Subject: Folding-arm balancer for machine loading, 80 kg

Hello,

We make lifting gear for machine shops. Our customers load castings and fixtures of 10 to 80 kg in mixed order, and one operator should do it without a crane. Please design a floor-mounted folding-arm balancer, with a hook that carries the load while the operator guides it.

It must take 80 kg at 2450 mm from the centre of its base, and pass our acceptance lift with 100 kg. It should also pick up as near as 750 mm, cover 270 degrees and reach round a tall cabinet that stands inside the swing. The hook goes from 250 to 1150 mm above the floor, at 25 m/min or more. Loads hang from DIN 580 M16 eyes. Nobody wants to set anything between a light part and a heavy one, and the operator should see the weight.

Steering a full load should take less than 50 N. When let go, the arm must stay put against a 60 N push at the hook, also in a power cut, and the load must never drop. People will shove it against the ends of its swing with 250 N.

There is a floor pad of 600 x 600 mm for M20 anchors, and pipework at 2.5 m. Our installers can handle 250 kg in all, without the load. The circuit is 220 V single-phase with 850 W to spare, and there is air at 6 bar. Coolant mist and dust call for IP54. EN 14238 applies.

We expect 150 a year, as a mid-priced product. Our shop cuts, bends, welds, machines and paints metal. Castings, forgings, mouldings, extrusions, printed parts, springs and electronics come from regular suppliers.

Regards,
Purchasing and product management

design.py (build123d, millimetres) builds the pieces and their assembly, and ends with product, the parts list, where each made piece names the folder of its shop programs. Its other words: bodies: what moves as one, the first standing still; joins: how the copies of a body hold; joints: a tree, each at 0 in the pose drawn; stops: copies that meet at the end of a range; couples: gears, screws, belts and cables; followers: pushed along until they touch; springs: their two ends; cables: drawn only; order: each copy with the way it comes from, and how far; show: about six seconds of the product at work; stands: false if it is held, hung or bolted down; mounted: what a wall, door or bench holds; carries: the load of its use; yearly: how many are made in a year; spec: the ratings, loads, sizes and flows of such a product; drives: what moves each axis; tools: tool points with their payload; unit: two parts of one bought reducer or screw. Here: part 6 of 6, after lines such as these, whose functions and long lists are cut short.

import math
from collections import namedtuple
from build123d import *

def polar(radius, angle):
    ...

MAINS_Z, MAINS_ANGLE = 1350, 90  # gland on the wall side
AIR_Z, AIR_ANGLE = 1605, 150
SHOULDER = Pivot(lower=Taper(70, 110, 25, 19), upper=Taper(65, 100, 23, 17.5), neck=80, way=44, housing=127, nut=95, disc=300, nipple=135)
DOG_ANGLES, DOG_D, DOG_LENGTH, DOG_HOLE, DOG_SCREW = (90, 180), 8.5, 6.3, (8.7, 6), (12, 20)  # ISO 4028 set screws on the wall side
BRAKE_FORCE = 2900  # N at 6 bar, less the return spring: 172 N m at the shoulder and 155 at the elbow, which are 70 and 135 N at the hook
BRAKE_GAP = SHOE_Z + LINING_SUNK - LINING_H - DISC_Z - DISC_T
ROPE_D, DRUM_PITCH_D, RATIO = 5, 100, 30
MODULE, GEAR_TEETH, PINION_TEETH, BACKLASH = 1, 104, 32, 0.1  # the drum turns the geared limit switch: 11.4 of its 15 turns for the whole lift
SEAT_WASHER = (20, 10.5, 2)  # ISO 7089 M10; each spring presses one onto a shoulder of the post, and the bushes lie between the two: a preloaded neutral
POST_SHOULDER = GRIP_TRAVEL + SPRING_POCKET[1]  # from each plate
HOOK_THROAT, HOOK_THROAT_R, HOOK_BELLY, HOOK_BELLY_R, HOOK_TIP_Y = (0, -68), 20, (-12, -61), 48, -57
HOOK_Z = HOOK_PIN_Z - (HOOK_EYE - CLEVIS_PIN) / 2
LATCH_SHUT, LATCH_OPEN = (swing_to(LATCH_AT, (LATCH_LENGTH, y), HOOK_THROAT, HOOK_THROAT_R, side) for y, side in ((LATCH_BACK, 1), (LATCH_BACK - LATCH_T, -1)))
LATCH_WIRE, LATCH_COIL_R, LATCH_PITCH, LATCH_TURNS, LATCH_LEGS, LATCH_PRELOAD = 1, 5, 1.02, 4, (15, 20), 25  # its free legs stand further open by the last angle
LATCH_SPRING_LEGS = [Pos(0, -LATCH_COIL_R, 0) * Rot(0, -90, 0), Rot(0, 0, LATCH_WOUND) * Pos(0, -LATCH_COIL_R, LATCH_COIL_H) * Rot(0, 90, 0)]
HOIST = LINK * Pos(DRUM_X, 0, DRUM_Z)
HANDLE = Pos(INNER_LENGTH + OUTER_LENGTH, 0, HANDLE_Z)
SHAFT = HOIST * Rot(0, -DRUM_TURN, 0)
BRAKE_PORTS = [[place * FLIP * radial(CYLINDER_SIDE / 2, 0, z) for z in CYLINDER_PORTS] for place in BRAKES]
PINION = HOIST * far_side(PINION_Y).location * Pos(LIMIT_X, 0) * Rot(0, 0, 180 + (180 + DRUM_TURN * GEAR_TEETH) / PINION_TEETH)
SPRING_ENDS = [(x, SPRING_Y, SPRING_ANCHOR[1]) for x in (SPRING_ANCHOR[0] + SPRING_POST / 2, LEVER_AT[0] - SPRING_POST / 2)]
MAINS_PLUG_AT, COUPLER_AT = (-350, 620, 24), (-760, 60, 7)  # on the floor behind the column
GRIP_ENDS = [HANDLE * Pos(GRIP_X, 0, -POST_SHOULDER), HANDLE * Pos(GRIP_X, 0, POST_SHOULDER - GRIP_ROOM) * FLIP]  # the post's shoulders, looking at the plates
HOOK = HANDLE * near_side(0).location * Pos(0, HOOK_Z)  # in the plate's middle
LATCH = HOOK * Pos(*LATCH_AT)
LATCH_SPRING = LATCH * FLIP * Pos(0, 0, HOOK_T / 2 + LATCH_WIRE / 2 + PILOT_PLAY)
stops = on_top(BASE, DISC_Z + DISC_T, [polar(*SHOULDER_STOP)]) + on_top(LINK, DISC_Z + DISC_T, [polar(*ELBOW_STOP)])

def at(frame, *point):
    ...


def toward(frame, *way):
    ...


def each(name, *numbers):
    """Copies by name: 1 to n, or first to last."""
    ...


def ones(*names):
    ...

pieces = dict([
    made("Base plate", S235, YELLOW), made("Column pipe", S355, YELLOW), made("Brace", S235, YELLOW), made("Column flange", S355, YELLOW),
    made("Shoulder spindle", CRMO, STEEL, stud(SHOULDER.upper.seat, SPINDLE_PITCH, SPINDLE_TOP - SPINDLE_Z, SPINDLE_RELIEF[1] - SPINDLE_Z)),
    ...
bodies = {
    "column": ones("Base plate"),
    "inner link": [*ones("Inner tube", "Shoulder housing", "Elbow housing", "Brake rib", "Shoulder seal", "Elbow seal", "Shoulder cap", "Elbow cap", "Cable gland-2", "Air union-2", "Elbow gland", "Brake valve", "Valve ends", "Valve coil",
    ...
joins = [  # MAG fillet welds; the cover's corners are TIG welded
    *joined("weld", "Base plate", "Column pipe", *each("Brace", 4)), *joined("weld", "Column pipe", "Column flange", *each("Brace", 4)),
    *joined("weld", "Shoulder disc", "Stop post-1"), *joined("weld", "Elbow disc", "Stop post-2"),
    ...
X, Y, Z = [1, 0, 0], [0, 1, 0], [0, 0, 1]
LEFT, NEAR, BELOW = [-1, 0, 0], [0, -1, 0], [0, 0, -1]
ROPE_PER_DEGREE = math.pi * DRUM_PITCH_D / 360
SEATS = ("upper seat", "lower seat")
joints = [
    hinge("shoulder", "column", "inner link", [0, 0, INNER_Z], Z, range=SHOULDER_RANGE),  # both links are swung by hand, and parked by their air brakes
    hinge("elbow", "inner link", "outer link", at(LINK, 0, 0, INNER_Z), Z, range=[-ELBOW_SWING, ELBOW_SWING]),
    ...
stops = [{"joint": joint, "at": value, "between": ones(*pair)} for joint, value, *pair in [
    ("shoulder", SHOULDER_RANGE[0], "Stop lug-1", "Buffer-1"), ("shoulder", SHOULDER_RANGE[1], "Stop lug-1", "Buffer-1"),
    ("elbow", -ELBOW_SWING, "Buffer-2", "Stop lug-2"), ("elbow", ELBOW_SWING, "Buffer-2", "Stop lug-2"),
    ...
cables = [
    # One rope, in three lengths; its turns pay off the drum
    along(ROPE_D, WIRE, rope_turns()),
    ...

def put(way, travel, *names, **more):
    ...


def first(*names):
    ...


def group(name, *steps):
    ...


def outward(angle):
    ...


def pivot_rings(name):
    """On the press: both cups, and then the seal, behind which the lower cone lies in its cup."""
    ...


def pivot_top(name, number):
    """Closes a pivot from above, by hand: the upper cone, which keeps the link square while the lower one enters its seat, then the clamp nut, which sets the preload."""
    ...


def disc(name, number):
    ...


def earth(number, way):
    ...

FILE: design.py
def brake(number, way):
    screws = (4 * number - 3, 4 * number)
    return [group(f"brake {number}", first(f"Brake cylinder-{number}", f"Brake rod-{number}"), put(BELOW, 30, f"Brake shoe-{number}"), put(BELOW, 10, f"Brake lining-{number}"),
                  put(BELOW, 30, f"Shoe guide-{number}"), put(BELOW, 40, *each("Shoe guide screw", *screws))),
            put(way, 160, f"@brake {number}"), put(Z, 60, *each("Cylinder screw", *screws))]


order = [  # every screw and stud goes in with medium threadlocker, which also seals the tapped holes that pass a wall; earth tags and the cover's screws lie on bare metal
    # Weldments are bored and painted before their bearings go in; rope, hoses and cables go in before the cap, cover or lid that hides them
    first("Base plate"), put(Z, 30, "Column pipe"), *[put(outward(45 + 90 * k), 40, f"Brace-{k + 1}") for k in range(4)], put(Z, 30, "Column flange"),
    put(outward(MAINS_ANGLE), 30, "Cable gland-1"), put(outward(AIR_ANGLE), 40, "Air union-1"), put(Z, 60, "Mains plug", "Air coupler"),
    group("spindle", first("Shoulder spindle"), *earth(15, BELOW)), put(Z, 30, "@spindle"), put(Z, 50, *each("Flange screw", 6)),
    put(Z, 220, "Disc hub"), *[put(outward(angle), 30, f"Hub set screw-{k}") for k, angle in enumerate(DOG_ANGLES, 1)],
    disc("Shoulder disc", 1), put(Z, 200, "@shoulder disc"), put(Z, 40, *each("Disc screw", 8)),
    disc("Elbow disc", 2), group("elbow spindle", first("Elbow spindle"), put(Z, 190, "@elbow disc"), put(Z, 40, *each("Elbow disc screw", 6))),
    brake(2, X)[0],
    group("inner link", first("Inner tube"), put(Z, 170, "Shoulder housing", "Elbow housing"), put(X, 30, "End plate"), put(LEFT, 30, "Shoulder bracket"), put(X, 30, "Elbow bracket"),
          put(Z, 70, "Brake rib"), put(BELOW, 30, *each("Stop lug", 2)), put([*polar(1, SHOULDER.nipple), 0], 30, "Grease nipple-1"), put(Y, 40, "Grease nipple-2"),
          *pivot_rings("Shoulder"), *pivot_rings("Elbow"),
          put(BELOW, 20, *each("Guard spacer", 8)), put(BELOW, 30, "Shoulder guard", "Elbow guard"), put(BELOW, 40, *each("Guard screw", 8)),
          *brake(2, X)[1:], put(BELOW, 200, "@elbow spindle"), *pivot_top("Elbow", 2)),
    put(Z, 190, "@inner link"), *pivot_top("Shoulder", 1),
    group("shoulder cap", first("Shoulder cap"), put(X, 30, "Cable gland-2"), put(Z, 40, "Air union-2"), *earth(14, BELOW)), put(Z, 30, "@shoulder cap"), put(Z, 30, *each("Cap screw", 4)),
    group("outer link", first("Outer tube"), put(Z, 130, "Elbow boss"), put(LEFT, 30, "Rear plate"), put(BELOW, 40, *each("Hoist rail", 2)), put(BELOW, 30, "Bulkhead")),
    put(BELOW, 30, "@outer link"), put(BELOW, 130, *each("Spindle screw", 6)),
    group("elbow cap", first("Elbow cap"), put(Z, 30, "Elbow gland")), put(Z, 30, "@elbow cap"), put(Z, 30, *each("Cap screw", 5, 8)),
    *brake(1, LEFT), put(LEFT, 30, "Air tee", "Silencer-1"), put(X, 30, "Air elbow-1", "Silencer-2"),
    group("valve", first("Brake valve", "Valve ends", "Valve coil"), put(BELOW, 20, "Silencer-3"), put(BELOW, 20, "Air elbow-3"), put(Z, 20, "Air elbow-2")),
    put(NEAR, 30, "@valve"), put(NEAR, 40, *each("Valve screw", 2)), put(Z, 30, *each("Bundle clip", 3)), put(Z, 40, *each("Clip screw", 3)), *earth(11, Z), *earth(12, Z), *earth(13, Z),
    group("sheave", first("Sheave"), put(NEAR, 20, "Sheave bearing outer-1", "Sheave bearing inner-1"), put(Y, 20, "Sheave bearing outer-2", "Sheave bearing inner-2")),
    put(X, 120, "@sheave"), put(X, 80, *each("Sheave spacer", 2)), put(NEAR, 170, "Sheave pin"), put(LEFT, 30, "Circlip"),
    put(BELOW, 30, "Rope guide"), put(BELOW, 30, "Coil clip-1"), put(BELOW, 50, *each("Guide screw", 3), "Long guide screw"),
    group("drum", first("Drum"), put(Y, 20, "Drum gear"), put(Y, 20, *each("Gear screw", 3))),
    group("drum shaft", first("Drum shaft"), put(toward(SHAFT, *X), 20, *each("Key", 2)), put(NEAR, 20, "Drum bearing outer", "Drum bearing inner"), put(Y, 130, "@drum")),
    group("slack lever", first("Slack lever"), put(Y, 20, "Rope roller-3"), put(Y, 80, "Idler screw"), put(Y, 20, "Lever anchor")),
    group("limits", first("Geared limit switch", "Limit shaft"), put(NEAR, 20, "Limit pinion"), put(toward(PINION, *X), 20, "Pinion pin")),
    group("far cheek", first("Far cheek"), put(NEAR, 20, "Reducer case", "Reducer output", "Reducer input"), put(NEAR, 20, "@limits"), put(Y, 30, *each("Reducer screw", 4), *each("Limit screw", 4))),
    group("hoist", first("Near cheek"), put(Y, 20, "Limit switch", "Switch lever"), put(Y, 30, *each("Switch screw", 2)), put(Y, 30, "@slack lever"), put(Y, 30, "Lever screw"), put(Y, 20, "Spring anchor"), put(Y, 20, "Slack spring"),
          put(Y, 80, "@drum shaft"), put(Y, 70, *each("Rope roller", 2)), put(Y, 70, *each("Tie bar", 3)), put(NEAR, 30, *each("Cheek screw", 3)),
          put(Y, 100, "@far cheek"), put(Y, 30, *each("Cheek screw", 4, 6)), put(Y, 20, "End washer"), put(Y, 40, "End screw"),
          put(LEFT, 50, "Motor stator", "Motor rotor", "Motor brake", "Motor encoder"), put(LEFT, 170, *each("Motor screw", 4))),
    group("resistor", first("Braking resistor"), *earth(10, Y)), put(BELOW, 30, "@resistor"), put(BELOW, 30, *each("Unit screw", 3, 4)), *earth(7, BELOW), *earth(8, BELOW),
    group("cover socket", first("Socket clip"), put(LEFT, 40, "Cover socket", "Cover plug")), put(BELOW, 30, "@cover socket"),
    put(BELOW, 30, *each("Bundle clip", 4, 5), "Mains clip"), put(BELOW, 40, *each("Clip screw", 4, 7)),
    put(BELOW, 20, *each("Cover cord", 2)), put(BELOW, 100, "Front tape"),
    put(BELOW, 60, "@hoist"), put(NEAR, 40, *each("Hoist screw", 2)), put(LEFT, 170, "Hoist shim"), put(Y, 40, *each("Hoist screw", 3, 4)),
    # The rope's ferrule goes up through the guide, beside the sheave, along the tube and round the drum, and is clamped through the near cheek's window; the nose cap then shuts the rope in
    put(NEAR, 40, "Rope ferrule"), put(NEAR, 40, "Rope clamp"), put(NEAR, 50, *each("Clamp screw", 2)), put(X, 70, "Nose cap"), put(Z, 30, *each("Nose screw", 2)),
    group("tray", first("Tray"), put(BELOW, 20, "Power supply"), put(Z, 20, *each("Supply screw", 4)), put(BELOW, 20, "DIN rail", "Servo drive", *each("Earth tag", 6)),
          put(BELOW, 70, *each("Unit screw", 2), *each("Drive screw", 4), *each("Earth screw", 6)), *earth(9, BELOW),
          put(BELOW, 20, "Breaker", "Safety relay"), put(BELOW, 20, *each("Board post", 4)), put(BELOW, 20, "Control board"), put(BELOW, 20, *each("Board screw", 4))),
    put(BELOW, 20, *each("Tray spacer", 4)), put(BELOW, 100, "@tray"), put(BELOW, 90, *each("Tray screw", 4)), put(X, 40, "Push button-3", "Button cap-3"), put(LEFT, 40, "Button nut-3"),
    put(X, 30, *each("Cable gland", 3, 4)), put(BELOW, 40, "Coil coupling"),
    group("cover", first("Cover belly"), put(BELOW, 20, "Earth stud"), put(NEAR, 20, "Cover side"), put(Y, 20, "Far cover side"), put(Z, 20, "Earth tag-16"), put(Z, 20, "Earth nut"), put(X, 20, "Rear tape"),
          put(LEFT, 20, "Vent filter-1"), put(X, 20, "Fan", "Fan rotor"), put(LEFT, 50, *each("Fan screw", 4)), put(X, 20, *each("Vent nut", 4)),
          put(Y, 20, "Vent filter-2"), put(Y, 30, *each("Vent screw", 4)), put(NEAR, 20, *each("Vent nut", 5, 8))),
    put(BELOW, 200, "@cover"), put(NEAR, 20, *each("Cover screw", 3)), put(Y, 20, *each("Cover screw", 4, 6)),
    *[put(way, 20, f"{name}-{k}") for k, way in ((1, LEFT), (2, Y)) for name in ("Filter mat", "Filter grille")],
    group("swivel", first("Swivel cup"), put(BELOW, 20, "Swivel bush"), put(Z, 60, "Thrust housing washer", "Thrust balls", "Thrust shaft washer"), put(BELOW, 50, "Hook stem"), put(Z, 50, "Swivel nut"),
          put(Y, 30, "Swivel pin"), put(Z, 20, "Swivel cap"), put(Z, 30, "Jam nut")),
    group("grip", first("Grip"), put(Z, 60, "Ball bush-1"), put(BELOW, 60, "Ball bush-2"), put(BELOW, 30, "Grip tongue"), put(BELOW, 30, *each("Tongue screw", 2), "Magnet"),
          put(Z, 170, "Grip post"), put(Z, 40, "Spring seat-1"), put(Z, 40, "Grip spring")),
    group("lid", first("Box lid"), put(Y, 50, "Emergency stop", "Emergency stop head"), put(NEAR, 40, "Emergency stop nut"), put(NEAR, 20, "Emergency stop contacts"), put(Y, 20, "Display")),
    group("control box", first("Control box"), put(NEAR, 50, *each("Push button", 2), *each("Button cap", 2)), put(Y, 60, *each("Button nut", 2)), put(LEFT, 40, "Hand sensor"), put(Y, 60, *each("Board post", 5, 7)),
          put(Y, 50, "Handle board"), put(Y, 50, *each("Board screw", 5, 7))),
    group("handle", first("Top plate"), put(Z, 40, "Rope socket"), put(BELOW, 30, "Load cell"), put(BELOW, 30, "@swivel"), put(BELOW, 20, "@grip"), put(Z, 40, "Post screw-1"),
          put(BELOW, 40, "Spring seat-2"), put(BELOW, 50, "Lower grip spring"), {"put": ["@control box"], "path": [[6, 0, 0], [0, 0, -200]]}, put(Z, 40, *each("Box screw", 2)),
          put(BELOW, 20, "Bottom plate"), put(BELOW, 40, "Post screw-2", *each("Box screw", 3, 4)), put(BELOW, 190, "Load housing"), put(BELOW, 130, "Amplifier"), put(Z, 40, *each("Housing screw", 6)),
          put(Y, 30, "Cup screw", "Cell plug"), put(Z, 20, "Coil socket"), put(Y, 20, "Lid gasket"), put(Y, 50, "@lid"), put(Y, 20, *each("Lid screw", 4)),
          put(BELOW, 40, "Hook"), put(NEAR, 50, "Clevis pin-2"), put(LEFT, 30, "E-clip-2"), put(Z, 40, "Rope eye"), put(NEAR, 50, "Clevis pin-1"), put(LEFT, 30, "E-clip-1"),
          put(Z, 20, "Coil plug"), put(Z, 20, "Coil clip-2"), put(Z, 30, "Retainer screw")),
    put(BELOW, 50, "@handle"),
    {"put": ["Eye bolt-1"], "turn": {"at": at(HOOK, *HOOK_THROAT, 0), "axis": Y, "angle": -135}, "path": [[0, 0, 15], [60, 0, 0]]},  # in use the eye pushes the latch aside
    put(Y, 20, "Latch peg"), put(Y, 20, "Latch spring"), put(NEAR, 20, "Latch spacer-1"), put(Y, 20, "Latch spacer-2"),
    {"put": ["Hook latch-1"], "path": [*(toward(LATCH * Rot(0, 0, LATCH_SHUT), *move) for move in ((-7, 0, 0), (0, 4.8, 0))), [50, 0, 0]]}, put(NEAR, 30, "Latch pin"), put(LEFT, 20, "Latch clip"),
    put(BELOW, 40, "Test weight"),
]

product = {
    "name": "Folding-arm balancer, 80 kg",
    "yearly": 150,
    "pieces": pieces,
    "bodies": bodies,
    "joins": joins,
    "joints": joints,
    "stops": stops,
    "couples": [
        {"follows": "lift", "drive": "drum", "ratio": ROPE_PER_DEGREE, "drum": "Drum-1"},
        {"follows": "rotor", "drive": "drum", "ratio": RATIO, "between": ["Reducer input-1", "Reducer output-1"], "unit": True},
        {"follows": "limit cams", "drive": "drum", "ratio": -GEAR_TEETH / PINION_TEETH, "between": ["Limit pinion-1", "Drum gear-1"]},
    ],
    "followers": [{"joint": "slack switch", "between": ["Switch lever-1", "Slack lever-1"], "toward": -1},
                  *({"joint": name, "between": [f"Spring seat-{k}", f"Ball bush-{k}"], "toward": -1} for k, name in enumerate(SEATS, 1))],
    "drives": [
        {"joint": "drum", "by": ["Motor stator-1", "Motor rotor-1"], "rated": 66, "peak": 66, "speed": 600, "brake": True},  # 2.4 N m x 30 x 0.92; the drive's torque limit holds the rope to 1.6 times the rated load; 31 m/min
        {"joint": "shoulder brake", "by": ["Brake cylinder-1", "Brake rod-1"], "rated": BRAKE_FORCE, "peak": BRAKE_FORCE, "speed": 50},
        {"joint": "elbow brake", "by": ["Brake cylinder-2", "Brake rod-2"], "rated": BRAKE_FORCE, "peak": BRAKE_FORCE, "speed": 50},
    ],
    "tools": [{"on": "Hook-1", "at": at(HANDLE, 0, 0, HOOK_Z + HOOK_THROAT[1] - HOOK_THROAT_R), "payload_kg": 80}],
    "springs": [
        *({"copy": copy, "from": ["handle", at(place, 0, 0, POST_SHOULDER)], "to": [name, at(place, 0, 0, SEAT_WASHER[2])]} for copy, name, place in zip(ones("Grip spring", "Lower grip spring"), SEATS, GRIP_ENDS)),
        {"copy": "Slack spring-1", "from": ["outer link", at(HOIST, *SPRING_ENDS[0])], "to": ["slack lever", at(HOIST, *SPRING_ENDS[1])]},
        {"copy": "Latch spring-1", "from": ["hook", at(LATCH_SPRING * LATCH_SPRING_LEGS[0], 0, 0, LATCH_LEGS[0])], "to": ["latch", at(LATCH_SPRING * LATCH_SPRING_LEGS[1], 0, 0, LATCH_LEGS[1])]},
    ],
    "cables": cables,
    "order": order,
    "show": [
        {"move": {"grip": -5, "drum": 600}, "seconds": 1.1},
        {"move": {"grip": 5, "drum": -70}, "seconds": 1.2},
        {"move": {"grip": 0, "shoulder": -70, "elbow": 100, "swivel": 90}, "seconds": 1.6},
        {"move": {"shoulder brake": BRAKE_GAP, "elbow brake": BRAKE_GAP}, "seconds": 0.3},
        {"move": {"grip": -5, "drum": 740}, "seconds": 1.2},
        {"move": {"grip": 0, "drum": 0, "shoulder brake": 0, "elbow brake": 0}, "seconds": 1},
        {"move": {"shoulder": 0, "elbow": 0, "swivel": 0}, "seconds": 1.4},
    ],
    "carries": [{"on": ["Hook-1"], "newtons": 785}],
    "stands": False,
    "mounted": ["Base plate-1"],
    "spec": {"grams": 200000, "volts": 220, "watts": 850,
             "ip": 54,  # the rope's eye under the tip stays open downward
             "loads": [{"joint": "shoulder", "newton_metres": 612}, {"joint": "elbow", "newton_metres": 290}],  # 250 N by hand at the hook, against the swing stops
             "flows": [{"of": "air", "bar": 6, "in": at(Pos(*COUPLER_AT), -28, 0, 0), "out": at(BRAKE_PORTS[1][0], 0, 0, 4), "bore": 5}]},  # the air runs in the hoses, and the valve switches it
}
